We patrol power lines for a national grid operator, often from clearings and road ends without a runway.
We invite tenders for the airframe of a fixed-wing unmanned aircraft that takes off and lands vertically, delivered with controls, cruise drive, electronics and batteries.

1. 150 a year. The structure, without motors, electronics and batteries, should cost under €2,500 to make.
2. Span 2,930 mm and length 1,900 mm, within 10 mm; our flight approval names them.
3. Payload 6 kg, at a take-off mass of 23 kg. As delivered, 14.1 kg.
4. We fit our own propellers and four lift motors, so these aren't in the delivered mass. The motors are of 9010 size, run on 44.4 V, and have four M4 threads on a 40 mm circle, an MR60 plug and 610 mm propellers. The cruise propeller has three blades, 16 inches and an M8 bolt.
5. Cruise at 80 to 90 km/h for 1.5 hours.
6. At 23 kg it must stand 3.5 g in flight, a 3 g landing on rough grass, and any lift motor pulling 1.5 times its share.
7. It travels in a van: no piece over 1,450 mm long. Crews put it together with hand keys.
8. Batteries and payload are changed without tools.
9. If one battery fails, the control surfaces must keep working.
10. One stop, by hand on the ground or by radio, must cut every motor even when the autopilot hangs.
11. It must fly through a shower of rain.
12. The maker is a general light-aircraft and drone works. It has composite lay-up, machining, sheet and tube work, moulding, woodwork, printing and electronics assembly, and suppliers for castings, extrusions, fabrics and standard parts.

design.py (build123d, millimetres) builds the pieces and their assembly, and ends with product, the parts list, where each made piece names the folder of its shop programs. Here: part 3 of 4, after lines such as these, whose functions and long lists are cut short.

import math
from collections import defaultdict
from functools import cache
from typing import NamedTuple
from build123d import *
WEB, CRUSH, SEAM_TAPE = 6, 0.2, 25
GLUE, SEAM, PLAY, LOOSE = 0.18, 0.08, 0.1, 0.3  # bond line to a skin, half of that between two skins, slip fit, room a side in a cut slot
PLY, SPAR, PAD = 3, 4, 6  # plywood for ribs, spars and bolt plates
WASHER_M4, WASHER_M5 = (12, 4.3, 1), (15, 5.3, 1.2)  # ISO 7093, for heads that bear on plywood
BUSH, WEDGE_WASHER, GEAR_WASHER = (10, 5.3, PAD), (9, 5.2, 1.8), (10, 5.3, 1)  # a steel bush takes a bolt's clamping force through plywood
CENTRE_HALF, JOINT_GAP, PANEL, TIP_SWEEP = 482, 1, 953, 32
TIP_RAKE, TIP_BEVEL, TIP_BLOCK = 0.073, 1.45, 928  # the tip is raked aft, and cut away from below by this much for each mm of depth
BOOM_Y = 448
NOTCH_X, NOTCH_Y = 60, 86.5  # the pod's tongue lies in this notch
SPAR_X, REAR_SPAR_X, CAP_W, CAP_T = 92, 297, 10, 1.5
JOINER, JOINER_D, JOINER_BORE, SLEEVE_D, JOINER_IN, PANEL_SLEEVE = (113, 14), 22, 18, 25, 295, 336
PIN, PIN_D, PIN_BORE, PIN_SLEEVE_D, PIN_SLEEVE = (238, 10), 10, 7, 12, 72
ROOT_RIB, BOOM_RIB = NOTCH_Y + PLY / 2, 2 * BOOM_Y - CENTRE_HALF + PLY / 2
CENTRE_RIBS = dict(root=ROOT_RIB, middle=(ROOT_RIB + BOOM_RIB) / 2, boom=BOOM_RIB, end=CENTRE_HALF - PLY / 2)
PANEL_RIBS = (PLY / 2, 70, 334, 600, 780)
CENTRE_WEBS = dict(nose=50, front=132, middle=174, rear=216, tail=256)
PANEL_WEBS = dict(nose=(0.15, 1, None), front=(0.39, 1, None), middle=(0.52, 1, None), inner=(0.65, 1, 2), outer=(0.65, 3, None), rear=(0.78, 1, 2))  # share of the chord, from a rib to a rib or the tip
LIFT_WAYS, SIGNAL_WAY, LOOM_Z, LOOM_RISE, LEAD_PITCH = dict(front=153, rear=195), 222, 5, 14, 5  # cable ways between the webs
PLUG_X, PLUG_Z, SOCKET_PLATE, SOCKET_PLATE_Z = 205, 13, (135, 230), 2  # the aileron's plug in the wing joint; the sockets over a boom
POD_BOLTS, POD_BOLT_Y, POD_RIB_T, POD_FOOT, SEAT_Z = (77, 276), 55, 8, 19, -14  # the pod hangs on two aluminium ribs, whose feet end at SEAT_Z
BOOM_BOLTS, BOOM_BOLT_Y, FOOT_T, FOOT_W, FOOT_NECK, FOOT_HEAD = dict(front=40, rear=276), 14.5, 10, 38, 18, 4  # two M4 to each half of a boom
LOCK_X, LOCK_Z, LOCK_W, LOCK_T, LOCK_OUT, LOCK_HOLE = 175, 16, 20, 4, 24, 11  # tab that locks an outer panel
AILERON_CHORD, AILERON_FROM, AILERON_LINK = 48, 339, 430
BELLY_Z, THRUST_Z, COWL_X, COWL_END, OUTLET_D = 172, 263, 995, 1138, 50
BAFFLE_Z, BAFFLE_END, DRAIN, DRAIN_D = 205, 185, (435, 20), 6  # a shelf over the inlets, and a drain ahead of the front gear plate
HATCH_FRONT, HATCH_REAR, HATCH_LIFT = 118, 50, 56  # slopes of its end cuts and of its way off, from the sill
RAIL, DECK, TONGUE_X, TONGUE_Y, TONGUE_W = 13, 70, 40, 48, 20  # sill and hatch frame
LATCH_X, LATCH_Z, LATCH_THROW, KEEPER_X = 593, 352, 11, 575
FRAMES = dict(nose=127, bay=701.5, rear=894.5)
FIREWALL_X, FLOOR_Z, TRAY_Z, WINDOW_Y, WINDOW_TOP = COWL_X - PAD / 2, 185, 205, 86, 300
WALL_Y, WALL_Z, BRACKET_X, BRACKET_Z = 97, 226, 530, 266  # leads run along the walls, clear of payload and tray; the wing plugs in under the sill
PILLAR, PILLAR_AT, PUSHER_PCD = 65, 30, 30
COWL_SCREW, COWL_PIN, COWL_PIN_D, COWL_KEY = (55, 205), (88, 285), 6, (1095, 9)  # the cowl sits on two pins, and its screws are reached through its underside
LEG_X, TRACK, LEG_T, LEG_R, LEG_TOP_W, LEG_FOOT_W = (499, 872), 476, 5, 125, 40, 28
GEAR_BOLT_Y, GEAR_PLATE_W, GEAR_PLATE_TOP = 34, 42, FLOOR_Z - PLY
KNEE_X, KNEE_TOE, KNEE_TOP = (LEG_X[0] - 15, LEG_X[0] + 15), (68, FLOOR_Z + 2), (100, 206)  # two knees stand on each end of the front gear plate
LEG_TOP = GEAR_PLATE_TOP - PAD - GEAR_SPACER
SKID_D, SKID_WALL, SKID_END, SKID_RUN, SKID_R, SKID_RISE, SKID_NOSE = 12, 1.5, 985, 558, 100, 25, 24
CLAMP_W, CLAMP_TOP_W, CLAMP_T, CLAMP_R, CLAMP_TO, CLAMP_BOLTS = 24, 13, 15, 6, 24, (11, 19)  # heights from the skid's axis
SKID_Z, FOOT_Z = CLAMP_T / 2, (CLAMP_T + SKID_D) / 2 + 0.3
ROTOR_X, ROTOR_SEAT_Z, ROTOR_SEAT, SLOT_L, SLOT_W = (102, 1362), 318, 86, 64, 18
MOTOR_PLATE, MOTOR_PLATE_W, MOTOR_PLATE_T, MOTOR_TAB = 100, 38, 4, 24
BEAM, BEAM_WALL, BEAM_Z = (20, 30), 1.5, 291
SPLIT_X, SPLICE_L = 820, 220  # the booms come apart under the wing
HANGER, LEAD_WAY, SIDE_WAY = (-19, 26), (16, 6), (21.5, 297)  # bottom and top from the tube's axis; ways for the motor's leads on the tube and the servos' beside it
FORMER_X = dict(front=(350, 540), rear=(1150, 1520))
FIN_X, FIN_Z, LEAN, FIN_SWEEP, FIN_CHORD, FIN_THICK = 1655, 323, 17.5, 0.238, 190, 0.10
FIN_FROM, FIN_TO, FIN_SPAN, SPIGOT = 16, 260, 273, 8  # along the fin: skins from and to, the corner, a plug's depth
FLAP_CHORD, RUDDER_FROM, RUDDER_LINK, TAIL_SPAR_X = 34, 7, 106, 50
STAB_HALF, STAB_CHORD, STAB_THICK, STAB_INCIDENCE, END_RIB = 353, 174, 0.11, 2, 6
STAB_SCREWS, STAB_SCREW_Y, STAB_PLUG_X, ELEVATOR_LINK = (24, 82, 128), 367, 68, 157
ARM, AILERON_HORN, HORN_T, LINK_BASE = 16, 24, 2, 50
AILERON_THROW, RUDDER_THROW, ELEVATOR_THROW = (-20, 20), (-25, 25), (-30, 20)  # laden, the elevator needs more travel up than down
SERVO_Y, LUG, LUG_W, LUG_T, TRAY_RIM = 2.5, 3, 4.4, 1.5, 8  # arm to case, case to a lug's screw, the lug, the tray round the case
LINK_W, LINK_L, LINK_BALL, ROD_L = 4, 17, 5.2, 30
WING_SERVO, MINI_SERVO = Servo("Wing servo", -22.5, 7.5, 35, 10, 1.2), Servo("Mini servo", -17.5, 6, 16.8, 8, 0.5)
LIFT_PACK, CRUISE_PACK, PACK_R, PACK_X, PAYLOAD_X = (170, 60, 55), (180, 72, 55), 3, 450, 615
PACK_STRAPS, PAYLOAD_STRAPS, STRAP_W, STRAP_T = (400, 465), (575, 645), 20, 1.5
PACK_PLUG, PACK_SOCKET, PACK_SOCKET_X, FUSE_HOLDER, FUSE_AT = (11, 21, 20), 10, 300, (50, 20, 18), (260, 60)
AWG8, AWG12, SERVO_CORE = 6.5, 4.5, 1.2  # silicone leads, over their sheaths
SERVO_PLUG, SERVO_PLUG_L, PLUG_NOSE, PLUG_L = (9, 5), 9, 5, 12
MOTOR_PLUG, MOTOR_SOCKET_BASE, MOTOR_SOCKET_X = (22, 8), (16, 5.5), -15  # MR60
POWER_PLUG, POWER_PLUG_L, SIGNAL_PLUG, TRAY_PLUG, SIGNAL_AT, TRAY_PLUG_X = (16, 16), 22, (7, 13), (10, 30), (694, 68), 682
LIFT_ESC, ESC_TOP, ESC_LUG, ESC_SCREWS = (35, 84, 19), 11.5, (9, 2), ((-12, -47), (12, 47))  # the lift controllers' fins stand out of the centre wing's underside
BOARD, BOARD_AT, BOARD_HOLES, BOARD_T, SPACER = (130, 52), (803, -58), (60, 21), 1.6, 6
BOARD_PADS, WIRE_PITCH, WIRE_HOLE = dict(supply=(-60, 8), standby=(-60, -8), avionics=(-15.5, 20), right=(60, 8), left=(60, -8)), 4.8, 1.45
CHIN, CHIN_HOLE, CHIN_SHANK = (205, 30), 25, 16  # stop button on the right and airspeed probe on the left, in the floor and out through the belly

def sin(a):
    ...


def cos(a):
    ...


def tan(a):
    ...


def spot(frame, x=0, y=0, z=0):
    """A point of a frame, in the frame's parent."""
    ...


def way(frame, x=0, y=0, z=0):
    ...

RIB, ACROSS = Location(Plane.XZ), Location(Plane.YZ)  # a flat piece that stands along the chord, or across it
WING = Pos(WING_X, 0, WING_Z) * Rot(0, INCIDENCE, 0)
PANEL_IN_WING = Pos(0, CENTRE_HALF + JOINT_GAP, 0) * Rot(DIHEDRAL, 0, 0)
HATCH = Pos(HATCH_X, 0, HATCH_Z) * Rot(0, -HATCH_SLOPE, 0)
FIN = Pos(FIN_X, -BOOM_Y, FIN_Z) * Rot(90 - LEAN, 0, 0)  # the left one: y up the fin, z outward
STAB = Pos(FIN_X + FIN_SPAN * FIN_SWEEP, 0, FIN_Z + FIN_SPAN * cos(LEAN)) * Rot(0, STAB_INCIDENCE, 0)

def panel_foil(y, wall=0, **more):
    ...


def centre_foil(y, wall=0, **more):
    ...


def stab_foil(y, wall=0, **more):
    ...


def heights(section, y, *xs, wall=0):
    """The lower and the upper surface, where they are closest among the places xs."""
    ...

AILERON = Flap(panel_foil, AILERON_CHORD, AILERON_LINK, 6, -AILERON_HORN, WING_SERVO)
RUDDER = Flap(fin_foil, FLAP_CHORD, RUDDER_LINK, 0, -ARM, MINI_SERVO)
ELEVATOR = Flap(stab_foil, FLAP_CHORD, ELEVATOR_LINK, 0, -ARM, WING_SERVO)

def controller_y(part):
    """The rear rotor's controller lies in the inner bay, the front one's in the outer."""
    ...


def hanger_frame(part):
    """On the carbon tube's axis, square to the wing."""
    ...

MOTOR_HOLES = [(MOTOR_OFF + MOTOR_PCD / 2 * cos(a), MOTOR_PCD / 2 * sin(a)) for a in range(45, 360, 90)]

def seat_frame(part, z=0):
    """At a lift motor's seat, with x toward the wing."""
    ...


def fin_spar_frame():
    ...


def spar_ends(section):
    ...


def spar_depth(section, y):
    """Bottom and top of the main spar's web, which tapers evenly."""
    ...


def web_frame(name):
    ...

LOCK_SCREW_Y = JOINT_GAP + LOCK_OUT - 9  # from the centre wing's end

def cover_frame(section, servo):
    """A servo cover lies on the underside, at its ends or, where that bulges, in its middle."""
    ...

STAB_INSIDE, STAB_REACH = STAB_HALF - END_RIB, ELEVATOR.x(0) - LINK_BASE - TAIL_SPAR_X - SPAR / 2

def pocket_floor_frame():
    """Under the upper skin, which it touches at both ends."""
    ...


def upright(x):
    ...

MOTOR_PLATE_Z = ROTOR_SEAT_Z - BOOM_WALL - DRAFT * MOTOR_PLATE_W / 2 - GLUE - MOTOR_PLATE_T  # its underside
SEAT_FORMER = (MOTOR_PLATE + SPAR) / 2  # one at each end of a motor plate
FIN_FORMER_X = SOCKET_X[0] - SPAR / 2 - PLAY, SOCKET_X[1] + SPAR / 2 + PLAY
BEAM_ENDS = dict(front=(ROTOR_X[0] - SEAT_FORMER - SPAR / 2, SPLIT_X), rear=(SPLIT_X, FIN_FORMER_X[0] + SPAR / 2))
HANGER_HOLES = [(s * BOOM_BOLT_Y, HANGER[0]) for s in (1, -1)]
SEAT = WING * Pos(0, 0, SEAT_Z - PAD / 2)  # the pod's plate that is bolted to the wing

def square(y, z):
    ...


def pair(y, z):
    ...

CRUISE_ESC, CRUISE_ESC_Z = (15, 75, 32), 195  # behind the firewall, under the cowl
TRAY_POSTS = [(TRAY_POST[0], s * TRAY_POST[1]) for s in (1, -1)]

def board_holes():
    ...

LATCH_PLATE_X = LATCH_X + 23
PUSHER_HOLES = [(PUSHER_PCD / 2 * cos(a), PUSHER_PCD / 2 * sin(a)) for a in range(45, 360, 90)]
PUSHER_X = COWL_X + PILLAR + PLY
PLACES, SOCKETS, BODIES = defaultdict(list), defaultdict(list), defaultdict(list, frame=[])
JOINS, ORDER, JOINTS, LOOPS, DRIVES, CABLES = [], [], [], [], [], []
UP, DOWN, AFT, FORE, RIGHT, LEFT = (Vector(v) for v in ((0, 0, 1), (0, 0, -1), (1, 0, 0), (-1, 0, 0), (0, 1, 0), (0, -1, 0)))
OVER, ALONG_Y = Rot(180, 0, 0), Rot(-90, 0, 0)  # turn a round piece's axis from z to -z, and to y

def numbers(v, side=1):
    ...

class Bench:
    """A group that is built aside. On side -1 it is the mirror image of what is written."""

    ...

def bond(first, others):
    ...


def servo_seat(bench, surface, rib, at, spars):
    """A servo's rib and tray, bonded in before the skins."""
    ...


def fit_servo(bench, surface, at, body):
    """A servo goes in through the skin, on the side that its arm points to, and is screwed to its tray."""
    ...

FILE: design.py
def hang(bench, piece, surface, parent, spar, span, horn_piece, body, throw):
    """A control surface with its horn, on its hinge tape."""
    at, group = parent * surface.frame, bench.aside(body)
    copy = group.put(piece, at, flip="y", body=body)
    group.put(horn_piece, at * RIB, way(at, z=surface.horn), 20, body=body, to=[copy])
    tape = bench.put(horn_piece.replace("horn", "hinge"), at * Pos(0, surface.along(sum(span) / 2), 0), way(at, x=1), 20, flip="y", to=[spar, copy])
    bench.take(group, way(at, x=1), 60)
    bench.hinge(body, "frame", at.position, way(at, y=1), range=list(throw), flexes=tape)


def link_up(bench, surface, parent, body):
    """The pushrod from a servo's arm to a horn. A nut locks each screw."""
    at, servo_body, name, beside = parent * surface.frame, body + " servo", body + " rod", -(HORN_T + LINK_W) / 2 - PLAY
    arm = spot(parent * surface.servo, 0, beside, -ARM)
    eye, axis = spot(at, 0, beside, surface.horn), way(at, y=-1)
    rod, group = Location(Plane((arm + eye) / 2, x_dir=eye - arm, z_dir=axis)), bench.aside(name)
    group.put("Push rod", rod * Pos(ROD_L / 2, 0, 0) * Rot(0, 90, 0), flip="y", body=name)
    for turn, owner in ((0, servo_body), (180, body)):
        end = rod * Rot(0, 0, turn) * Pos(-(eye - arm).length / 2, 0, 0)
        group.put("Rod nut", end * Pos(LINK_L, 0, 0) * ACROSS, way(end, x=-1), 14, flip="y", body=name)
        group.step([group.place("Ball link", end, body=name), group.place("Link ball", end, body=owner)], way(end, x=-1), 12)
    bench.take(group, way(at, z=surface.horn), 25)
    for point, owner in ((arm, servo_body), (eye, body)):
        bench.screw("Link screw", Location(Plane(point + axis * (LINK_W / 2 + PLAY), z_dir=axis)), 10, body=owner)
        bench.screw("Link nut", Location(Plane(point + axis * (beside - HORN_T / 2), z_dir=-axis)), 5, body=owner)
    bench.hinge(name, servo_body, arm, -axis)
    LOOPS.append({"between": [name, body], "at": numbers(eye, bench.side), "axis": numbers(axis, bench.side)})


SERVO_HOLDS, SERVO_SPEED = 1 / 3, 400  # the share of its stall torque that a servo gives for good, degrees a second


def drive(bench, surface, servo, body, unit):
    bench.hinge(body + " servo", "frame", servo.position, way(servo, y=1))  # servo and rod have no range of their own: they swing with the surface
    ratio = abs(surface.horn) / ARM
    peak = surface.unit.torque * ratio
    DRIVES.append({"joint": body, "by": unit, "rated": round(SERVO_HOLDS * peak, 2), "peak": round(peak, 2), "speed": round(SERVO_SPEED / ratio)})


def cap_frames(section):
    """The lower and the upper spar cap."""
    ends = spar_ends(section)
    for k, out in ((0, -1), (1, 1)):
        a, b = (Vector(SPAR_X, y, spar_depth(section, y)[k] + out * CAP_T / 2) for y in ends)
        yield out, Location(Plane((a + b) / 2, x_dir=(1, 0, 0), z_dir=AFT.cross(b - a))) * Pos(0, 0, -CAP_T / 2)


def socket_frame(x, side):
    """The mouth of a socket over a boom; it looks down."""
    return WING * Pos(x, side * BOOM_Y, SOCKET_PLATE_Z + MOTOR_SOCKET_BASE[1] - PLUG_L)


def boom_sockets(side):
    """Name and frame: two for the motors' phases, and one for the tail's servos."""
    return [*(("Motor", socket_frame(x, side) * Rot(0, 0, 90)) for x in LIFT_WAYS.values()), ("Signal", socket_frame(SIGNAL_WAY, side))]


def centre_wing():
    bench, up = Bench("centre wing"), way(WING, z=1)
    spar = bench.put("Centre main spar", WING * Pos(SPAR_X, 0, 0) * ACROSS)
    rib = {(key, s): bench.put(piece, WING * Pos(0, s * y, 0) * RIB, up, to=[spar]) for s in (1, -1) for key, piece, y in
           (("pod", "Pod rib", POD_BOLT_Y), ("root", "Centre rib", ROOT_RIB), ("middle", "Centre rib", CENTRE_RIBS["middle"]), ("boom", "Boom rib", BOOM_RIB))}
    caps = [bench.put("Centre spar cap", WING * at, up * out, to=[spar]) for out, at in cap_frames(centre_foil)]
    rear = bench.put("Centre rear spar", WING * Pos(REAR_SPAR_X, 0, 0) * ACROSS, way(WING, x=1), to=rib.values())
    webs = [bench.put("Notch web", WING * Pos(NOTCH_X + PLY / 2, 0, 0) * ACROSS, up, to=[rib[key, s] for key in ("pod", "root") for s in (1, -1)])]
    for s in (1, -1):
        rib["end", s] = bench.put("Centre end rib", WING * Pos(0, s * CENTRE_RIBS["end"], 0) * RIB, RIGHT * s, to=[spar, rear])
    bench.put("Centre sleeve", WING * Pos(JOINER[0], -CENTRE_HALF, JOINER[1]) * ALONG_Y, RIGHT, 2 * CENTRE_HALF + 10, to=rib.values())
    for name, x in list(CENTRE_WEBS.items())[1:]:
        webs.append(bench.put(f"Short {name} web", WING * Pos(x, 0, 0) * ACROSS, up, to=[rib["pod", 1], rib["pod", -1]]))
    tapes = []
    for s in (1, -1):
        for part, outer in (("rear", "root"), ("front", "boom")):
            ribs, bay = [rib["middle", s], rib[outer, s]], WING * Pos(0, s * controller_y(part), 0)
            bench.put("Controller tray", bay * Pos(LIFT_WAYS[part], 0, ESC_TOP + PLY / 2), up, to=ribs)
            webs += [bench.put(f"Centre {name} web", bay * Pos(x, 0, 0) * ACROSS, up, to=ribs) for name, x in CENTRE_WEBS.items()]
        ribs, boom, end = [rib["boom", s], rib["end", s]], WING * Pos(0, s * BOOM_Y, 0), WING * Pos(0, s * CENTRE_HALF, 0)
        for part, come, behind in (("front", way(WING, x=-1), spar), ("rear", up, rear)):
            mount = bench.aside(f"{part} mount {'right' if s > 0 else 'left'}")
            pad = mount.put(f"{part.capitalize()} boom pad", boom * Pos(0, 0, PAD / 2), to=[*ribs, behind])
            mount.put(f"{part.capitalize()} boom foot", boom * upright(BOOM_BOLTS[part]), way(WING, x=-1), 30, to=[pad])
            bench.take(mount, come, 100)
        panel = bench.aside(f"sockets {'right' if s > 0 else 'left'}")
        socket_plate = panel.put("Socket plate", boom * Pos(0, 0, SOCKET_PLATE_Z - PLY / 2), to=ribs)
        for name, at in boom_sockets(s):
            SOCKETS[name].append((panel.put(f"{name} socket", at, up, 20, to=[socket_plate]), at))
        bench.take(panel, -up)
        bench.put("Pin sleeve", end * Pos(PIN[0], 0, PIN[1]) * Rot(90 * s, 0, 0), RIGHT * s, PIN_SLEEVE + 10, to=ribs)
        bench.put("Lock tab", end * Pos(LOCK_X, 0, LOCK_Z + LOCK_T / 2) * Rot(0, 0, 90 - 90 * s), RIGHT * s, 80, to=ribs)
        bench.put("Servo socket", end * Pos(PLUG_X, 0, PLUG_Z) * Rot(90 * s, 0, 0), RIGHT * s, 20, to=ribs[1:])
        tapes.append(bench.put("Centre nose tape", WING * Pos(0, min(0, s * (NOTCH_Y + CENTRE_HALF)), 0), way(WING, x=-1), 30, to=[rib["middle", s]]))
    lower = bench.put("Centre lower skin", WING, -up, to=[*(copy for (key, _), copy in rib.items() if key != "pod"), caps[0], rear, *webs, *tapes])
    bench.put("Centre upper skin", WING, up, to=[lower, *rib.values(), caps[1], rear, *webs, *tapes])
    for s in (1, -1):
        for part, x in LIFT_WAYS.items():
            at = WING * Pos(x, s * controller_y(part), ESC_TOP)
            bench.put("Lift controller", at, -up, 40)
            for hole in ESC_SCREWS:
                bench.screw("Controller screw", at * Pos(*hole, -ESC_LUG[1]) * OVER)
    return bench


LOCK = WING * Pos(LOCK_X, CENTRE_HALF + LOCK_SCREW_Y, LOCK_Z - PAD) * OVER  # under the right panel's lock pad


def outer_panel(side):
    bench = Bench(f"{'right' if side > 0 else 'left'} panel", side)
    at, joint, hand = WING * PANEL_IN_WING, WING * Pos(0, CENTRE_HALF, 0), bench.hand
    up, body = way(at, z=1), f"{hand} aileron"
    spar = bench.put("Panel main spar", at * Pos(SPAR_X, 0, 0) * ACROSS)
    ribs = [bench.put(f"Panel {name} rib", at * Pos(0, y, 0) * RIB, up, to=[spar]) for name, y in zip(("root", "pin", "joiner", "middle", "outer"), PANEL_RIBS)]
    caps = [bench.put("Panel spar cap", at * cap, up * out, flip="y", to=[spar]) for out, cap in cap_frames(panel_foil)]
    rear = bench.put("Aileron spar", at * AILERON.spar_frame(), up, to=ribs[2:])
    tip = bench.put(f"Tip block {hand}", at, way(at, y=1), flip="y", to=[spar])
    for name, sleeve, (x, z), held, inside in (("Joiner", "Panel sleeve", JOINER, ribs[:3], JOINER_IN), ("Rear pin", "Pin sleeve", PIN, ribs[:2], PIN_SLEEVE - 8)):
        sleeve = bench.put(sleeve, joint * Pos(x, JOINT_GAP + 0.3, z) * ALONG_Y, LEFT, PANEL_SLEEVE + 10, flip="y", to=held)
        bench.put(name, joint * Pos(x, -inside, z) * ALONG_Y, LEFT, PANEL_SLEEVE + 10, flip="y", to=[sleeve])
    lock = bench.aside("lock")
    pad = lock.put("Lock pad", joint * Pos(LOCK_X, 0, LOCK_Z - PAD / 2), to=ribs[:2])
    lock.screw("Bush", LOCK * Pos(0, 0, -PAD), 12, to=[pad])
    lock.screw("Wing washer", LOCK, 10, to=[pad])
    bench.take(lock, -up)
    bench.put("Servo plug", joint * Pos(PLUG_X, 0, PLUG_Z) * ALONG_Y, LEFT, 20, flip="y", to=ribs[:1])
    webs = [bench.put(f"Panel {name} web", at * web_frame(name), -up, to=[ribs[first], ribs[last] if last else tip]) for name, (_, first, last) in PANEL_WEBS.items()]
    rib = servo_seat(bench, AILERON, "Aileron servo rib", at * AILERON.servo, [rear])
    tape = bench.put(f"Panel nose tape {hand}", at, way(at, x=-1), 30, flip="y", to=[tip])
    lower = bench.put(f"Panel lower skin {hand}", at, -up, flip="y", to=[*ribs, *webs, tip, caps[0], rear, tape])
    bench.put(f"Panel upper skin {hand}", at, up, flip="y", to=[lower, *ribs, *webs, rib, tip, caps[1], rear, tape])
    unit = fit_servo(bench, AILERON, at * AILERON.servo, body + " servo")
    bench.put("Servo cover", at * cover_frame(panel_foil, AILERON.servo), -up, 30, to=[lower])  # held by a strip of tape that peels off
    hang(bench, f"Aileron {hand}", AILERON, at, rear, AILERON_HINGE, "Aileron horn", body, AILERON_THROW)
    drive(bench, AILERON, at * AILERON.servo, body, unit)
    link_up(bench, AILERON, at, body)
    return bench, lower


def grommet_frame():
    """On the right panel's underside, below the lock screw."""
    a, b = (Vector(x, LOCK_OUT - 9, heights(panel_foil, LOCK_OUT - 9, x)[0]) for x in (LOCK_X - LOCK_HOLE / 2, LOCK_X + LOCK_HOLE / 2))
    return WING * PANEL_IN_WING * Location(Plane((a + b) / 2, x_dir=b - a, z_dir=RIGHT.cross(b - a)))


AILERON_HINGE, RUDDER_HINGE, ELEVATOR_HINGE = (AILERON_FROM + 5, TIP_BLOCK - 4), (FIN_FROM + 3, FIN_TO - 6), (3, STAB_INSIDE - 3)


def fin(side):
    bench = Bench(f"{'left' if side > 0 else 'right'} fin", side, "left")
    hand, out = bench.hand, way(FIN, z=1)
    body, rise = f"{hand} rudder", way(FIN * RUDDER.frame, y=1)
    root = bench.put(f"Fin root {hand}", Pos(0, -BOOM_Y, 0), flip="y")
    spar = bench.put("Fin spar", FIN * fin_spar_frame(), rise, 30, to=[root])
    rear = bench.put("Rudder spar", FIN * RUDDER.spar_frame(), rise, 30, to=[root])
    cap = bench.put(f"Fin cap {hand}", STAB, rise, 30, flip="y", to=[spar, rear])
    rib = servo_seat(bench, RUDDER, "Rudder servo rib", FIN * RUDDER.servo, [spar, rear])
    tape = bench.put("Fin nose tape", FIN, way(FIN, x=-1), 30, to=[root, cap])
    outer = bench.put(f"Fin outer skin {hand}", FIN, out, flip="y", to=[root, cap, rib, spar, rear, tape])
    bench.put(f"Fin inner skin {hand}", FIN, -out, 150, flip="y", to=[outer, root, cap, rib, spar, rear, tape])
    unit = fit_servo(bench, RUDDER, FIN * RUDDER.servo, body + " servo")
    bench.put("Servo plug", STAB * Pos(STAB_PLUG_X, -STAB_HALF + 4, 0) * RIB, RIGHT, 20, flip="y", to=[cap])
    hang(bench, f"Rudder {hand}", RUDDER, FIN, rear, RUDDER_HINGE, "Rudder horn", body, RUDDER_THROW)
    drive(bench, RUDDER, FIN * RUDDER.servo, body, unit)
    link_up(bench, RUDDER, FIN, body)
    return bench, root


def stabilizer():
    """Each half of the elevator has its own servo, so that either can bring the aircraft home."""
    bench, up, servo, halves = Bench("stabilizer"), way(STAB, z=1), STAB * ELEVATOR.servo, ((1, "right"), (-1, "left"))
    spar = bench.put("Stabilizer spar", STAB * Pos(TAIL_SPAR_X, 0, 0) * ACROSS)
    ends = [bench.put("Stabilizer end rib", STAB * Pos(0, s * (STAB_HALF - END_RIB / 2), 0) * RIB, RIGHT * s, 20, to=[spar]) for s in (1, -1)]
    rear = bench.put("Elevator spar", STAB * ELEVATOR.spar_frame(), up, to=ends)
    inside = [*ends, spar, rear, bench.put("Stabilizer nose tape", STAB, way(STAB, x=-1), 30, to=ends)]
    top = bench.aside("top")
    upper = top.put("Stabilizer upper skin", STAB)
    for (side, _), end in zip(halves, ends):
        bench.side = top.side = side
        bench.put("Servo socket", STAB * Pos(STAB_PLUG_X, STAB_HALF - 4, 0) * RIB, LEFT, 20, flip="y", to=[end])
        inside.append(servo_seat(bench, ELEVATOR, "Elevator servo rib", servo, [spar, rear]))
        top.put("Pocket floor", STAB * pocket_floor_frame(), -up, 20, to=[upper])
    bench.side = 1
    lower = bench.put("Stabilizer lower skin", STAB, -up, to=inside)
    bench.take(top, up)
    bond(upper, [lower, *inside])
    for bench.side, hand in halves:
        body = f"{hand} elevator"
        unit = fit_servo(bench, ELEVATOR, servo, body + " servo")
        bench.put("Servo cover", STAB * cover_frame(stab_foil, ELEVATOR.servo), -up, 30, to=[lower])  # taped like the wing's
        hang(bench, f"Elevator {hand}", ELEVATOR, STAB, rear, ELEVATOR_HINGE, "Elevator horn", body, ELEVATOR_THROW)
        drive(bench, ELEVATOR, servo, body, unit)
        link_up(bench, ELEVATOR, STAB, body)
    return bench


BEAM_TOP = BEAM_Z + BEAM[1] / 2


def boom_half_length(part, side):
    """The front or the rear of a boom: all that it carries is threaded on the carbon tube."""
    bench, at, rear = Bench(f"{'right' if side > 0 else 'left'} {part} boom"), Pos(0, side * BOOM_Y, 0), part == "rear"
    name, (start, end), frame = part.capitalize(), BEAM_ENDS[part], bench.aside("frame")
    beam, formers = frame.put(f"{name} beam", at * Pos(start, 0, BEAM_Z)), []

    def thread(piece, place):
        """On from the end that is away from the splice."""
        return frame.put(piece, at * place, AFT if rear else FORE, (end - place.position.X if rear else place.position.X - start) + 10, to=[beam])

    away, seat_x = 1 if rear else -1, ROTOR_X[rear]
    formers.append(thread("Splice former", upright(SPLIT_X + away * SPAR)))
    thread("Boom hanger", hanger_frame(part) * ACROSS)
    for x in (*(x for x in FORMER_X[part][::away] if (seat_x - x) * away > 0), seat_x - away * SEAT_FORMER):
        formers.append(thread(f"{name} former", upright(x)))
    frame.put("Motor socket", at * seat_frame(part, BEAM_TOP + PLUG_L) * Pos(MOTOR_SOCKET_X, 0, 0) * OVER, UP, 20, to=[beam])
    motor_plate = frame.place("Motor plate", at * seat_frame(part, MOTOR_PLATE_Z + MOTOR_PLATE_T / 2), to=formers[-1:])
    frame.step([motor_plate], path=[[away * (SPAR + 0.5), 0, 0], [0, 0, 30]])
    formers.append(thread("Rear former" if rear else "Nose former", upright(seat_x + away * SEAT_FORMER)))
    bond(motor_plate, formers[-1:])
    if rear:
        formers += [thread("Rear former", upright(FORMER_X[part][-1])), thread("Fin front former", upright(FIN_FORMER_X[0]))]
    else:
        frame.put("Splice tube", at * Pos(SPLIT_X - SPLICE_L / 2, 0, BEAM_Z), AFT, SPLICE_L, to=[beam])
    first = bench.put(f"{name} boom half left", at)
    bench.take(frame, RIGHT)
    if rear:
        formers.append(bench.put("Fin rear former", at * upright(FIN_FORMER_X[1]), RIGHT))
    second = bench.put(f"{name} boom half right", at, RIGHT, to=[first])
    for shell in (first, second):
        bond(shell, formers)
    for hole in MOTOR_HOLES:
        place = at * seat_frame(part, MOTOR_PLATE_Z + MOTOR_PLATE_T) * Pos(*hole, 0)
        bench.screw("Seat plug", place, 10, to=[second if place.position.Y > at.position.Y else first], by="press")
    bench.put("Motor seal", at * seat_frame(part, ROTOR_SEAT_Z + GLUE) * Pos(MOTOR_SOCKET_X, 0, 0), UP, 20, to=[first, second])
    return bench, [*formers[-2:], first, second]


def booms_and_tail():
    bench = Bench("booms and tail")
    bench.take(stabilizer())
    for side in (1, -1):
        boom, under_fin = boom_half_length("rear", side)
        fin_group, root = fin(-side)
        boom.take(fin_group, UP, 60)
        bond(root, under_fin)
        bench.take(boom, RIGHT * side)
        for x in STAB_SCREWS:
            bench.screw("Stabilizer screw", STAB * Pos(x, side * STAB_SCREW_Y, 0) * Rot(-90 * side, 0, 0))
        bench.take(boom_half_length("front", side)[0], FORE, SPLICE_L)
    return bench


SWITCH, AUTOPILOT, RADIO, GNSS, ANTENNA = (56, 44, 14), (82, 48, 22), (78.5, 30, 14), (40, 14), (36, 36, 10)
SWITCH_AT, AUTOPILOT_AT, RADIO_AT, GNSS_X, ANTENNA_Z = (253, 24), (835, 0), (815, 62), 44, 340
ANTENNA_X = FRAMES["bay"] - PLY / 2 - ANTENNA[0] / 2
LIFT_PACKS = [Pos(PACK_X, s * LIFT_PACK[1] / 2, FLOOR_Z) for s in (1, -1)]
CRUISE_AT = Pos(PACK_X, 0, FLOOR_Z + LIFT_PACK[2])
PACK_SOCKETS = [Pos(PACK_SOCKET_X, y, FLOOR_Z) * Rot(0, 0, 180 * (y < 0)) for y in (55, 25, -25, -55)]  # two in series for lift, two in parallel for cruise; plus lies outboard
TRAY_MOUTH = TRAY_Z + PLUG_L
TRAY_SOCKETS = [("Tray", Pos(TRAY_PLUG_X, 0, TRAY_MOUTH) * OVER), *(("Signal", Pos(x, y, TRAY_MOUTH) * OVER) for x, y in ((SIGNAL_AT[0], s * SIGNAL_AT[1]) for s in (1, -1)))]
POWER_MOUTH = Pos(BRACKET_X + PAD / 2, WALL_Y, BRACKET_Z) * Rot(0, -90, 0)  # the right one; it looks aft

def avionics():
    """The tray with all that it carries. Foam tape holds the two cased units"""
    bench = Bench("avionics")
    tray = bench.put("Tray", Pos(0, 0, TRAY_Z - PLY / 2))
    for name, at in (("Autopilot", AUTOPILOT_AT), ("Radio", RADIO_AT)):
        bench.put(name, Pos(*at, TRAY_Z), UP, 30, to=[tray])
    for name, at in TRAY_SOCKETS:
        SOCKETS["on the tray"].append(bench.put(f"{name} socket", at, UP, 30, to=[tray]))
    for at in board_holes():
        bench.put("Board spacer", Pos(*at, TRAY_Z), UP, 20)
    bench.put("Regulator board", Pos(*BOARD_AT, TRAY_Z + SPACER), UP, 30)
    for at in board_holes():
        bench.screw("Board screw", Pos(*at, TRAY_Z + SPACER + BOARD_T))
        bench.nut("Lock nut", Pos(*at, TRAY_Z - PLY) * OVER)
    return bench


def pod():
    crutch = Bench("crutch")
    wall, on_wall = Pos(COWL_X - PAD, 0, 0), Rot(0, -90, 0)
    firewall = crutch.put("Firewall", upright(FIREWALL_X))
    motor, base = crutch.aside("motor"), Pos(PUSHER_X, 0, THRUST_Z) * ACROSS
    motor.put("Pusher cross", base * Pos(0, 0, -PLY / 2))
    unit = [motor.place("Pusher stator", base), motor.place("Pusher rotor", base, body="pusher")]
    motor.step(unit, AFT)
    for x, y in PUSHER_HOLES:
        motor.screw("Motor screw", base * Pos(x, y, -PLY) * OVER)
    motor.hinge("pusher", "frame", base.position, AFT)
    DRIVES.append({"joint": "pusher", "by": unit, "rated": 1.5, "peak": 2.5, "speed": 45000})
    for y, z in square(PILLAR_AT, PILLAR_AT):  # the pillars stay for good; the motor comes off them from behind
        crutch.screw("Firewall washer", wall * Pos(0, y, z) * on_wall, 10, to=[firewall])
        crutch.put("Pillar", Pos(COWL_X, y, z) * ACROSS, AFT, 20)
        crutch.screw("Firewall screw", wall * Pos(-WASHER_M4[2], y, z) * on_wall)
    for y, z in pair(*COWL_SCREW):
        crutch.screw("T-nut", wall * Pos(0, y, z) * on_wall, 12, to=[firewall], by="press")  # its prongs bite into the plywood
    for y, z in pair(*COWL_PIN):
        crutch.screw("Cowl pin", wall * Pos(0, y, z) * ACROSS, 15, to=[firewall])
    crutch.put("Cruise controller", Pos(COWL_X + CRUISE_ESC[0] / 2, 0, CRUISE_ESC_Z), AFT, 80, to=[firewall])  # on foam tape
    crutch.take(motor, AFT, 30)
    for y, z in square(PILLAR_AT, PILLAR_AT):
        crutch.screw("Motor screw", Pos(PUSHER_X, y, z) * ACROSS, 70)
    seat = crutch.aside("seat")
    wing_plate = seat.put("Wing plate", SEAT, to=[firewall])
    for x in POD_BOLTS:
        for s in (1, -1):
            seat.screw("Bush", SEAT * Pos(x, s * POD_BOLT_Y, -PAD / 2), 12, to=[wing_plate])
            seat.screw("Wing washer", SEAT * Pos(x, s * POD_BOLT_Y, -PAD / 2) * OVER, 10, to=[wing_plate])
    crutch.take(seat, way(WING, x=-1), 20)
    rear = crutch.put("Rear frame", upright(FRAMES["rear"]), DOWN, 20, to=[wing_plate])
    bay = crutch.put("Bay frame", upright(FRAMES["bay"]), FORE, 20, to=[wing_plate])
    crutch.put("Heading antenna", Pos(ANTENNA_X, 0, ANTENNA_Z), FORE, 20, to=[bay])
    floor = crutch.put("Floor", Pos(0, 0, FLOOR_Z - PLY / 2), FORE, 20, to=[bay])
    for at in TRAY_POSTS:
        crutch.screw("Tray post", Pos(*at, FLOOR_Z - PLY) * OVER, to=[floor])
    SOCKETS["Pack"] = [crutch.put("Pack socket", at, UP, 30, to=[floor]) for at in PACK_SOCKETS]
    for fuse, switch, s in (("Lift fuse", "Power distributor", 1), ("Cruise fuses", "Cruise switch", -1)):  # on foam tape
        crutch.put(fuse, Pos(FUSE_AT[0], s * FUSE_AT[1], FLOOR_Z), UP, 30, to=[floor])
        crutch.put(switch, Pos(SWITCH_AT[0], s * SWITCH_AT[1], FLOOR_Z), UP, 30, to=[floor])
    gear_plates = []
    for x, held, end in zip(LEG_X, (floor, rear), ("front", "rear")):
        mount = crutch.aside(f"{end} gear mount")
        gear_plates.append(mount.put("Gear plate", Pos(x, 0, GEAR_PLATE_TOP - PAD / 2), to=[held]))
        for s in (1, -1):  # the flange lies on top, so that the bolt clamps the plate between it and the spacer
            flange = mount.screw("Gear post", Pos(x, s * GEAR_BOLT_Y, GEAR_PLATE_TOP), 12, to=gear_plates[-1:])
            if held == floor:
                mount.screw("Post cap", Pos(x, s * GEAR_BOLT_Y, FLOOR_Z - 0.5), 10, to=[flange])
        crutch.take(mount, DOWN, 20)
    web = crutch.put("Gear web", upright(LEG_X[1]), UP, 30, to=gear_plates[1:])
    knees = {}
    for crutch.side in (-1, 1):
        knees[crutch.side] = [crutch.put("Gear knee", upright(x), UP, 30, to=[floor, gear_plates[0]]) for x in KNEE_X]

    bench = Bench("pod")
    left = bench.put("Pod half left", Pos())
    keel = bench.put("Keel tape", Pos(), UP, 20)
    bench.take(crutch, RIGHT, 230)
    nose = bench.put("Nose frame", upright(FRAMES["nose"]), RIGHT, 200)
    baffle = bench.put("Inlet baffle", Pos(0, 0, BAFFLE_Z), RIGHT, 230, to=[nose])
    sill = bench.put("Sill", HATCH * Pos(0, 0, -PLY / 2), RIGHT, 230, to=[nose])
    latch, at = bench.aside("latch"), Pos(LATCH_X, 0, LATCH_Z)
    latch_plate = latch.put("Latch plate", upright(LATCH_PLATE_X))
    unit = [latch.place("Latch case", at, to=[latch_plate]), latch.place("Latch bolt", at, body="latch")]
    latch.step(unit, FORE, 20)
    JOINTS.append({"name": "latch", "type": "slide", "on": "frame", "moves": "latch", "at": numbers(at.position), "axis": [1, 0, 0], "range": [0, LATCH_THROW],
                   "holds_by": unit})  # its own spring keeps it shut
    bench.take(latch, RIGHT, 150)
    right = bench.put("Pod half right", Pos(), RIGHT, 130, to=[left])
    for s, shell in ((-1, left), (1, right)):
        bond(shell, [nose, baffle, bay, rear, firewall, sill, latch_plate, wing_plate, floor, web, keel, *gear_plates, *knees[s]])
    bench.put("Latch cap", Pos(LATCH_X, 0, LATCH_Z), UP, 20, body="latch", to=unit[1:])
    for s, shell in ((1, right), (-1, left)):
        bracket = Bench(f"{'right' if s > 0 else 'left'} power socket", s)
        held = bracket.put("Socket bracket", upright(BRACKET_X), to=[shell])
        SOCKETS["Power"].append(bracket.put("Power socket", POWER_MOUTH, FORE, 30, flip="y", to=[held]))
        bench.take(bracket, path=[[0, -s * WALL_Y, 0], [PACK_X - BRACKET_X, 0, 0], [0, 0, 200]])
    for name, s in (("Stop button", 1), ("Airspeed probe", -1)):  # each is held by its own ring nut
        bench.screw(name, Pos(CHIN[0], s * CHIN[1], FLOOR_Z - PLY) * OVER, 40, to=[floor])
    cowl = bench.aside("cowl")
    ring = cowl.put("Cowl ring", upright(COWL_X + PAD / 2))
    for y, z in pair(*COWL_SCREW):
        cowl.screw("Firewall washer", Pos(COWL_X + PAD, y, z) * ACROSS, 10, to=[ring])
    half = cowl.put("Cowl half left", Pos(), LEFT, 130, to=[ring])
    cowl.put("Cowl half right", Pos(), RIGHT, 130, to=[ring, half])
    bench.take(cowl, AFT, 160)
    for y, z in pair(*COWL_SCREW):
        bench.screw("Firewall screw", Pos(COWL_X + PAD + WASHER_M4[2], y, z) * ACROSS, 120)
    bench.put("Satellite receiver", HATCH * Pos(GNSS_X, 0, 0), UP, 100, to=[sill])  # on foam tape
    bench.take(avionics(), path=[[-10, 0, 0], [0, 0, 10], [-360, 0, 0], [0, 0, 200]])
    for at in TRAY_POSTS:
        bench.step([bench.place("Thumb screw", Pos(*at, TRAY_Z))], path=[[0, 0, 15], [PACK_X - at[0], 0, 0], [0, 0, 200]])

    gear = Bench("gear")
    for s in (1, -1):
        skid = gear.put("Skid", Pos(SKID_END, s * TRACK / 2, SKID_Z), *(() if s > 0 else (LEFT,)))
        for x in LEG_X:
            gear.put("Skid clamp", Pos(x, s * TRACK / 2, SKID_Z), AFT, SKID_END - x + CLAMP_W, to=[skid], by="clamp")
    for x, gear_plate in zip(LEG_X, gear_plates):
        gear.put("Leg", Pos(x, 0, LEG_TOP), UP)
        for s in (1, -1):
            bench.screw("Gear spacer", Pos(x, s * GEAR_BOLT_Y, GEAR_PLATE_TOP - PAD) * OVER, 20, to=[gear_plate])
            for z in CLAMP_BOLTS:
                outward = Pos(x, s * TRACK / 2, SKID_Z + z) * Rot(-90 * s, 0, 0)
                gear.screw("Clamp screw", outward * Pos(0, 0, CLAMP_T / 2))
                gear.nut("Lock nut", outward * Pos(0, 0, -CLAMP_T / 2) * OVER)
    bench.take(gear, DOWN)
    for x in LEG_X:
        for s in (1, -1):
            under = Pos(x, s * GEAR_BOLT_Y, LEG_TOP - LEG_T) * OVER
            bench.screw("Gear washer", under, 10)
            bench.screw("Gear bolt", under * Pos(0, 0, GEAR_WASHER[2]))
    return bench, floor


def hatch():
    bench, up = Bench("hatch"), way(HATCH, z=1)
    frame = bench.put("Hatch frame", HATCH * Pos(0, 0, PLY / 2), body="hatch")
    for s in (1, -1):
        bench.put("Hatch tongue", HATCH * Pos(0, s * TONGUE_Y, 0) * RIB, way(HATCH, cos(HATCH_LIFT), 0, sin(HATCH_LIFT)), 20, body="hatch", to=[frame])
    shell = bench.put("Hatch", HATCH, up, 100, body="hatch", to=[frame])
    bench.put("Keeper", upright(KEEPER_X), DOWN, 20, body="hatch", to=[shell])
    return bench


def aircraft():
    """A plug on a lead is held by its sprung contacts and pulls out by hand"""
    bench, up = Bench("aircraft"), way(WING, z=1)
    body, floor = pod()
    bench.take(body)
    bench.take(centre_wing(), up, 100)
    for x in POD_BOLTS:
        for s in (1, -1):
            bench.screw("Wing bolt", WING * Pos(x, s * POD_BOLT_Y, SEAT_Z - PAD - WASHER_M5[2]) * OVER, 185)
    for (name, at), socket in zip(TRAY_SOCKETS, SOCKETS["on the tray"]):
        bench.step([bench.place(f"{name} plug", at * OVER, to=[socket], by="press")], path=[[0, 0, 15], [PACK_X - at.position.X, 0, 0], [0, 0, 200]])
    for bench.side, socket in zip((1, -1), SOCKETS["Power"]):
        plug = bench.place("Power plug", POWER_MOUTH * OVER, flip="y", to=[socket], by="press")
        bench.step([plug], path=[[2 * PLUG_NOSE, 0, 0], [0, -bench.side * WALL_Y, 0], [PACK_X - BRACKET_X, 0, 0], [0, 0, 200]])
    bench.side = 1
    for name in ("Motor", "Signal"):  # these hang on the booms' slack leads and go in while the booms are held just below, so that they carry no load
        for socket, at in SOCKETS[name]:
            bench.screw(f"{name} plug", at * OVER, 20, to=[socket], by="press")
    bench.take(booms_and_tail(), -up, 60)
    for bench.side in (1, -1):
        for part in BOOM_BOLTS:
            for y, z in HANGER_HOLES:
                bench.screw("Boom bolt", Pos(0, BOOM_Y, 0) * hanger_frame(part) * Pos(0, y, z) * OVER, 70)
        panel, lower = outer_panel(bench.side)
        bench.take(panel, RIGHT, JOINER_IN + 20)
        bench.screw("Wedge washer", LOCK * Pos(0, 0, WASHER_M5[2]))
        bench.screw("Lock screw", LOCK * Pos(0, 0, WASHER_M5[2] + WEDGE_WASHER[2]))
        bench.screw("Lock grommet", grommet_frame(), 10, to=[lower], by="press")
    bench.side = 1
    for x in PAYLOAD_STRAPS:
        bench.step([bench.place("Payload strap", Pos(x, 0, FLOOR_Z), to=[floor], by="tie")], in_place="threaded")
    packs = [bench.put("Lift pack", at, UP, 220) for at in LIFT_PACKS] + [bench.put("Cruise pack", CRUISE_AT, UP, 220)]
    for x in PACK_STRAPS:
        bench.step([bench.place("Pack strap", Pos(x, 0, FLOOR_Z), to=[floor, *packs], by="tie")], in_place="threaded")
    for at, socket in zip(PACK_SOCKETS[:3], SOCKETS["Pack"]):  # the fourth is for a long-range pack in the payload's place
        bench.put("Pack plug", at * Pos(0, 0, PACK_SOCKET), UP, 220, to=[socket], by="press")
    off = way(HATCH, cos(HATCH_LIFT), 0, sin(HATCH_LIFT))
    bench.take(hatch(), off, 120, aside={"Latch bolt-1": [LATCH_THROW, 0, 0], "Latch cap-1": [LATCH_THROW, 0, 0]})
    JOINTS.append({"name": "hatch", "type": "slide", "on": "frame", "moves": "hatch", "at": numbers(spot(HATCH, TONGUE_X)), "axis": numbers(off),
                   "range": [0, 120], "loose": True, "after": {"latch": LATCH_THROW}})
    ORDER.extend(bench.steps)


# ================================================================ wiring
# Leads are drawn taut. Each really has a finger's length of slack, and ends at its unit in a keyed plug or ring lug
def lead(d, colour, *points, side=1, thickest=0):
    """A cable through corner points; each corner is rounded to a little over three diameters of the thickest that it runs with."""
    points = [Vector(p) for p in points]
    ways = [(b - a).normalized() for a, b in zip(points, points[1:])]
    through = [(points[0], ways[0])]
    for corner, before, after in zip(points[1:], ways, ways[1:]):
        reach = 3.15 * max(d, thickest) * tan(before.get_angle(after) / 2) + 0.3
        through += [(corner - before * reach, before), (corner + after * reach, after)]
    through.append((points[-1], ways[-1]))
    CABLES.append({"d": d, "finish": f"{colour} silicone", "through": [["frame", numbers(p, side), numbers(w, side)] for p, w in through]})


def bundle(cores, *points, side=1):
    """Leads that keep together through corner points; each core has a diameter, a colour and its offset at the start."""
    points = [Vector(p) for p in points]
    ways = [(b - a).normalized() for a, b in zip(points, points[1:])]
    for d, colour, offset_at_start in cores:
        core = [points[0] + offset_at_start]
        for corner, before, after in zip(points[1:], ways, ways[1:] + ways[-1:]):
            core.append(core[-1] + before * (corner - core[-1]).dot(before + after) / before.dot(before + after))
        lead(d, colour, *core, side=side, thickest=max(size for size, _, _ in cores))


def row(d, pitch, across, *colours):
    """Cores side by side."""
    return [(d, colour, across * pitch * (k - (len(colours) - 1) / 2)) for k, colour in enumerate(colours)]


def servo_lead(across, *points, side=1):
    """Minus, plus and signal."""
    bundle(row(SERVO_CORE, SERVO_CORE, across, "brown", "red", "orange"), *points, side=side)


SWITCH_TOP, PLUG_TOP = FLOOR_Z + SWITCH[2], TRAY_MOUTH + PLUG_L


def bay_wiring():
    """From the packs through fuses and switches to the wing's sockets, the cruise controller and the tray's plug."""
    sockets, low, long, wide = [at.position for at in PACK_SOCKETS], FLOOR_Z + 6, PACK_PLUG[0] / 2 + 2, PACK_PLUG[1] / 2 + 2
    for at, size, socket in zip((*LIFT_PACKS, CRUISE_AT), (LIFT_PACK, LIFT_PACK, CRUISE_PACK), sockets):
        outboard = math.copysign(5, socket.Y)
        for colour, y in (("red", outboard), ("black", -outboard)):
            end, plug = spot(at, -size[0] / 2, y, size[2] - 4), socket + (0, y, PACK_SOCKET + PACK_PLUG[2])
            lead(AWG8, colour, end, end + FORE * 12, (plug.X, plug.Y, end.Z), plug)
    # sheathed copper links: the lift sockets in series and the cruise sockets in parallel; plus through a fuse, and minus, to each switch
    lead(AWG8, "black", sockets[0] + (0, -wide, 6), sockets[1] + (0, wide, 6))
    bundle(row(AWG8, 7, AFT, "red", "black"), sockets[2] + (0, -wide, 6), sockets[3] + (0, wide, 6))
    (fuse_x, fuse_y), (switch_x, switch_y), front = FUSE_AT, SWITCH_AT, SWITCH_AT[0] - SWITCH[0] / 2
    to_switch = lambda x: [(x, fuse_y - FUSE_HOLDER[1] / 2, low), (x, switch_y + SWITCH[1] / 2, low)]
    for side in (1, -1):
        lead(AWG8, "red", (PACK_SOCKET_X - long, fuse_y, low), (fuse_x + FUSE_HOLDER[0] / 2, fuse_y, low), side=side)
        lead(AWG8, "red", *to_switch(fuse_x - 15), side=side)
        lead(AWG8, "black", (PACK_SOCKET_X - long, 20, low), (switch_x + SWITCH[0] / 2, 20, low), side=side)
        # plus, minus and a multicore to the tray's plug: the standby supply on the right, the main supply on the left
        cores = [(2, "red", RIGHT * 2.6), (3, "grey", Vector()), (2, "black", LEFT * 2.6)]
        bundle(cores, (272, 36, SWITCH_TOP), (272, 36, 212), (272, 88, 212), (640, 88, 212), (TRAY_PLUG_X, 80, 243), (TRAY_PLUG_X, 9, 243), (TRAY_PLUG_X, 9, PLUG_TOP), side=side)
        # two pairs from the distributor to each wing socket
        cores = [(AWG12, colour, at + RIGHT * y) for y in (-2.5, 2.5) for _, colour, at in row(AWG12, 5, AFT, "black", "red")]
        start = side * switch_y + 10
        bundle(cores, (233, start, SWITCH_TOP), (233, start, 243), (233, 92, 243), (470, WALL_Y, BRACKET_Z), spot(POWER_MOUTH, z=POWER_PLUG_L), side=side)
    lead(2, "red", *to_switch(fuse_x + 10), side=-1)
    # the stop button to both switches, and the airspeed probe to the sensors' bus at the cruise switch
    (chin_x, chin_y), body = CHIN, CHIN_SHANK / 2
    lead(2.5, "grey", (chin_x, chin_y - body, low), (chin_x, -10, low), (front, -10, low))
    for side in (1, -1):
        lead(2.5, "grey", (chin_x + body, chin_y, low), (front, chin_y, low), side=side)
    # the cruise switch along the left wall to its controller, with the throttle lead; the controller to the motor
    mouth = CRUISE_ESC_Z + CRUISE_ESC[2] / 2
    bundle([*row(AWG8, 7.5, RIGHT, "red", "black"), (2.5, "white", FORE * 3.2)], (252, -switch_y, SWITCH_TOP), (252, -switch_y, WALL_Z), (252, -WALL_Y, WALL_Z),
           (915, -WALL_Y, WALL_Z), (965, 0, mouth), (COWL_X, 0, mouth))
    bundle(row(AWG12, LEAD_PITCH, RIGHT, *["yellow"] * 3), (COWL_X + CRUISE_ESC[0], 0, 220), (1028, 0, 220), (1048, 0, THRUST_Z - 24.5), (PUSHER_X, 0, THRUST_Z - 24.5))
    # under the sill and round the payload's room: the satellite receiver to the tray's plug, and to its second antenna
    under_sill = [spot(HATCH, x, y, z) for x, y, z in ((GNSS_X + GNSS[0] / 2, 3, 7), (DECK + 14, 3, 7), (125, 60, -7), (175, 93, -7), (480, 93, -7))]
    bundle(row(1.6, 1.6, UP, "black", "red", "grey"), *under_sill, (TRAY_PLUG_X, 85, 285), (TRAY_PLUG_X, 0, 285), (TRAY_PLUG_X, 0, PLUG_TOP))
    lead(3, "black", *under_sill, (620, 68, 323), (640, 0, ANTENNA_Z + 5), (ANTENNA_X - ANTENNA[0] / 2, 0, ANTENNA_Z + 5), side=-1)


def tray_wiring():
    """All that stays on the tray when its three plugs are drawn."""
    fore, aft, roof = AUTOPILOT_AT[0] - AUTOPILOT[0] / 2, AUTOPILOT_AT[0] + AUTOPILOT[0] / 2, TRAY_Z + AUTOPILOT[2]
    pads = {name: Vector(BOARD_AT[0] + x, BOARD_AT[1] + y, TRAY_Z + SPACER + BOARD_T) for name, (x, y) in BOARD_PADS.items()}
    socket, low = TRAY_PLUG_X + TRAY_PLUG[0] / 2, TRAY_Z + 6
    for name, high, y in (("supply", 230, -10), ("standby", 240, 0)):
        pad = pads[name]
        bundle(row(2, WIRE_PITCH, RIGHT, "black", "red"), pad, (pad.X, pad.Y, high), (pad.X, y, high), (724, y, high), (700, y, low), (socket, y, low))
    for name, x, high in (("avionics", fore + 6, 237), ("right", aft - 34, 237), ("left", aft - 14, 243)):
        for colour, s in (("red", 1), ("black", -1)):
            pad = pads[name] + (0, s * WIRE_PITCH / 2, 0)
            lead(2, colour, pad, (pad.X, pad.Y, high - 1.5 * s), (x + 2 * s, -16, high - 1.5 * s), (x + 2 * s, -16, roof))
    lead(3, "grey", (socket, 9, low), (fore, 9, low))
    lead(3, "grey", (RADIO_AT[0], RADIO_AT[1] - RADIO[1] / 2, low), (RADIO_AT[0], AUTOPILOT[1] / 2, low))
    lead(2, "white", (RADIO_AT[0] - RADIO[0] / 2, 55, low + 4.5), (755, 55, low + 4.5), (755, 13, low + 4.5), (socket, 13, low + 4.5))  # the remote stop
    for side in (1, -1):
        lead(5, "grey", (SIGNAL_AT[0] + SIGNAL_PLUG[0] / 2, SIGNAL_AT[1], low), (731, SIGNAL_AT[1], low), (731, 19, low), (fore, 19, low), side=side)


def wing_wiring(side):
    """From the plugs in the pod through the wing and down a boom."""
    wing, aft = lambda x, y, z: spot(WING, x, y, z), way(WING, x=1)
    rise = lambda x, z: [wing(x, LOOM_RISE, LOOM_Z), wing(x, LOOM_RISE, z - spot(WING, x).Z)]  # down into the pod, to the height z
    to_plug = lambda y, z: [(735, y, z), (SIGNAL_AT[0], y, z), (SIGNAL_AT[0], y, PLUG_TOP)]
    power_plug, boom = spot(POWER_MOUTH, z=-POWER_PLUG_L), Pos(0, BOOM_Y, 0)
    for (part, x), high, up, signal_y, signal_z in zip(LIFT_WAYS.items(), (282, 266), (4, -4), (63.5, 66.5), (294, 288)):
        inner, outer = (controller_y(part) + s * LIFT_ESC[1] / 2 for s in (-1, 1))
        lead(2.5, "white", wing(x - LEAD_PITCH, inner, LOOM_Z), *rise(x - LEAD_PITCH, signal_z), *to_plug(signal_y, signal_z), side=side)
        bundle(row(AWG12, LEAD_PITCH, aft, "red", "black"), wing(x + LEAD_PITCH / 2, inner, LOOM_Z), *rise(x + LEAD_PITCH / 2, high),
               (750, 80, BRACKET_Z + up - 8), (680, 80, BRACKET_Z + up - 8), (600, WALL_Y, BRACKET_Z + up), power_plug + UP * up, side=side)
        # three phases to the socket over the boom, and from its plug along the carbon tube to the socket in the motor's seat
        phases = ["black"] * 3
        bundle(row(AWG12, LEAD_PITCH, aft, *phases), wing(x, outer, LOOM_Z), wing(x, BOOM_Y - MOTOR_PLUG[0] / 2, LOOM_Z), side=side)
        plug, run = spot(socket_frame(x, 1), z=-PLUG_L), BEAM_TOP + 2.5
        seat = spot(boom * seat_frame(part, run), MOTOR_SOCKET_X + MOTOR_PLUG[0] / 2)
        bundle(row(AWG12, LEAD_PITCH, RIGHT, *phases), plug, (plug.X, BOOM_Y, run), seat, side=side)
    signal = BOOM_Y - SIGNAL_PLUG[1] / 2
    lead(5, "grey", wing(SIGNAL_WAY, signal, LOOM_Z), *rise(SIGNAL_WAY, 251), *to_plug(71, 251), side=side)
    # the signal socket to the wing joint, and on to the aileron servo
    servo_lead(aft, wing(SIGNAL_WAY, signal + SIGNAL_PLUG[1], LOOM_Z), wing(SIGNAL_WAY, BOOM_Y + 11, LOOM_Z), wing(PLUG_X, BOOM_Y + 20, PLUG_Z), wing(PLUG_X, CENTRE_HALF - SERVO_PLUG_L, PLUG_Z), side=side)
    panel = WING * PANEL_IN_WING
    servo = panel * AILERON.servo
    servo_lead(aft, wing(PLUG_X, CENTRE_HALF + SERVO_PLUG_L, PLUG_Z), spot(panel, PLUG_X, PANEL_RIBS[1] + 10, PLUG_Z), spot(panel, 192, PANEL_RIBS[2], 10), spot(servo, -18, -25), spot(servo, -18, SERVO_Y), side=side)
    # its plug, beside the carbon tube and clear of the motor's screws, to the rudder servo and to the elevator's
    right = lambda point: Vector(numbers(point, -1))
    up_fin = lambda x, v: right(spot(FIN, x, v))
    plug, (beside, level) = spot(socket_frame(SIGNAL_WAY, 1), z=-PLUG_L), SIDE_WAY

    def along_boom(s, x):
        run = ((plug.X, 3, plug.Z), (plug.X, 3, 318), (plug.X + 12, 15, 314), (plug.X + 32, beside, level), (1540, beside, level), (1600, 14, 309), (1650, 2, 309), (FIN_X + x, 2, 309))
        return [*((at, BOOM_Y + s * y, z) for at, y, z in run), up_fin(x, -2), up_fin(x, 30)]

    servo_lead(AFT, *along_boom(-1, 77), *(right(spot(FIN * RUDDER.servo, -12, y)) for y in (-20, SERVO_Y)), side=side)
    top = STAB_PLUG_X + FIN_SWEEP * FIN_SPAN
    servo_lead(FORE, *along_boom(1, 68), right(spot(FIN * RUDDER.servo * MINI_SERVO.rib(), -36)), up_fin(top - 3, FIN_TO - 14), up_fin(top, FIN_SPAN),
               spot(STAB, STAB_PLUG_X, STAB_HALF - 4 + SERVO_PLUG_L), side=side)
    servo_lead(AFT, spot(STAB, STAB_PLUG_X, STAB_HALF - 4 - SERVO_PLUG_L), spot(STAB * ELEVATOR.servo, -18, SERVO_Y + WING_SERVO.high, -2.5), side=side)


def wiring():
    bay_wiring()
    tray_wiring()
    for side in (1, -1):
        wing_wiring(side)


# ================================================================ pieces
GREY = "#b4bdd8 paint"
LAMINATE, PRINTED, SPRUCE, PLYWOOD, FR4 = ("ABS", GREY), ("PA12", GREY), ("spruce", GREY), ("plywood", "plywood"), ("FR4", "green")
FOAM, STAINLESS = ("foam", "white plastic"), ("stainless steel 304", "stainless steel")
ALUMINIUM, BLACKED, GEAR = ("aluminium 6061-T6", "aluminium"), ("aluminium 6061-T6", "black paint"), ("aluminium 7075-T6", "black paint")
SERVO, PUSHER = "thin wing servo 30 x 10 x 35, 7.4 V 2 A, 1.2 N m, steel gears, with arm", "brushless outrunner motor 6350, 380 rpm/V, 22.2 V 2000 W"
SMALL_SERVO, LINK = "mini servo 23.5 x 8 x 16.8, 7.4 V 1 A, 0.5 N m, steel gears, with arm", "ball link M3 with 2 mm bore"


def tapped(d, pitch, start, end):
    return {"male": False, "d": d, "pitch": pitch, "from": list(start), "to": list(end)}


def made(name, stock, *threads):
    return {"folder": name.lower().replace(" ", "_"), "material": stock[0], "finish": stock[1], **({"threads": list(threads)} if threads else {})}


def standard(name, finish="stainless steel"):
    return {"bought": name, "finish": finish}


def unit(name, grams, finish="black plastic", material="ABS", *threads, **more):
    return {"bought": name, "grams": grams, "finish": finish, "material": material, **({"threads": list(threads)} if threads else {}), **more}


def carbon(name, grams):
    return unit("carbon fibre " + name, grams, "black plastic", "carbon fibre")


def seam_tape(length):
    return unit(f"glass tape {SEAM_TAPE} x {length}, laid in epoxy", round(length / 170, 1), "white fabric", "fabric", flexible=True)


MADE = {
    LAMINATE: ("Centre upper skin", "Centre lower skin", "Stabilizer upper skin", "Stabilizer lower skin", "Hatch", "Servo cover", "Pocket floor",
        "Panel upper skin right", "Panel upper skin left", "Panel lower skin right", "Panel lower skin left", "Fin outer skin right",
        "Fin outer skin left", "Fin inner skin right", "Fin inner skin left", "Pod half right", "Pod half left", "Cowl half right", "Cowl half left",
        "Front boom half right", "Front boom half left", "Rear boom half right", "Rear boom half left"),
    PRINTED: ("Tip block right", "Tip block left", "Fin root right", "Fin root left", "Fin cap right", "Fin cap left", "Latch cap"),
    SPRUCE: ("Aileron right", "Aileron left", "Rudder right", "Rudder left", "Elevator right", "Elevator left"),
    PLYWOOD: ("Centre main spar", "Centre rear spar", "Centre rib", "Boom rib", "Centre end rib", "Notch web", "Front boom pad", "Rear boom pad",
        "Socket plate", "Panel main spar", "Aileron spar", "Panel root rib", "Panel pin rib", "Panel joiner rib", "Panel middle rib",
        "Panel outer rib", "Aileron servo rib", "Lock pad", "Fin spar", "Rudder spar", "Rudder servo rib", "Stabilizer spar", "Elevator spar",
        "Elevator servo rib", "Nose former", "Front former", "Rear former", "Splice former", "Fin front former", "Fin rear former", "Nose frame",
        "Bay frame", "Rear frame", "Firewall", "Cowl ring", "Wing plate", "Floor", "Tray", "Gear plate", "Gear web", "Socket bracket", "Sill",
        "Gear knee", "Hatch frame", "Hatch tongue", "Keeper", "Latch plate"),
    ("ABS", "black plastic"): ("Post cap", "Inlet baffle"),
    FOAM: ("Centre nose web", "Centre front web", "Centre middle web", "Centre rear web", "Centre tail web", "Short front web", "Short middle web",
        "Short rear web", "Short tail web", "Panel nose web", "Panel front web", "Panel middle web", "Panel inner web", "Panel outer web", "Panel rear web"),
    ALUMINIUM: ("Pod rib", "Front boom foot", "Rear boom foot", "Boom hanger", "Controller tray", "Tray post", "Gear post", "Stabilizer end rib",
        "Wing servo tray", "Mini servo tray", "Pusher cross", "Aileron horn", "Rudder horn", "Elevator horn", "Skid clamp"),
    STAINLESS: ("Lock tab",),
    BLACKED: ("Motor plate",),
    GEAR: ("Leg", "Skid"),
    FR4: ("Regulator board",),
}
BOUGHT = {
    "Wing bolt": standard("ISO4762 M5x16"),
    "Boom bolt": standard("ISO4762 M4x55"),
    "Gear bolt": standard("ISO7380 M5x20"),
    "Firewall screw": standard("ISO4762 M4x14"),
    "Motor screw": standard("ISO4762 M4x10"),
    "Lock screw": standard("ISO4762 M5x14", "zinc steel"),
    "Stabilizer screw": standard("ISO4762 M3x20", "blackened steel"),
    "Clamp screw": standard("ISO7380 M3x20"),
    "Controller screw": standard("ISO7380 M3x6", "blackened steel"),
    "Board screw": standard("ISO4762 M3x16"),
    "Servo screw": standard("ISO4762 M2x4"),
    "Link screw": standard("ISO4762 M2x8"),
    "Link nut": standard("ISO4032 M2"),
    "Rod nut": standard("ISO4032 M3"),
    "Lock nut": standard("ISO10511 M3"),
    "Push rod": standard("ROD M3x30"),
    "Gear washer": standard("ISO7089 M5"),
    "Cowl pin": standard("ISO2338 6x12"),
    "Wing washer": unit("wide washer ISO 7093 M5", 1.4, "stainless steel", "stainless steel"),
    "Firewall washer": unit("wide washer ISO 7093 M4", 0.8, "stainless steel", "stainless steel"),
    "Wedge washer": unit("wedge-locking washer pair DIN 25201 M5", 0.5, "zinc steel", "steel"),
    "Bush": unit("stainless steel spacer 10 x 5.3 x 6", 2.7, "stainless steel", "stainless steel"),
    "Gear spacer": unit("aluminium spacer 18 x 5.3 x 7", 4.4, "aluminium", "aluminium"),
    "Lock grommet": unit("rubber grommet for an 11 mm hole, 5 mm bore", 0.4, "grey rubber", "rubber EPDM"),
    "Seat plug": unit("flush rubber blanking plug for a 7.2 mm hole", 0.1, GREY, "rubber EPDM"),
    "Motor seal": unit("self-adhesive rubber cover 35 x 21 x 1 with an opening of 21.6 x 7.6", 0.7, "grey rubber", "rubber EPDM"),
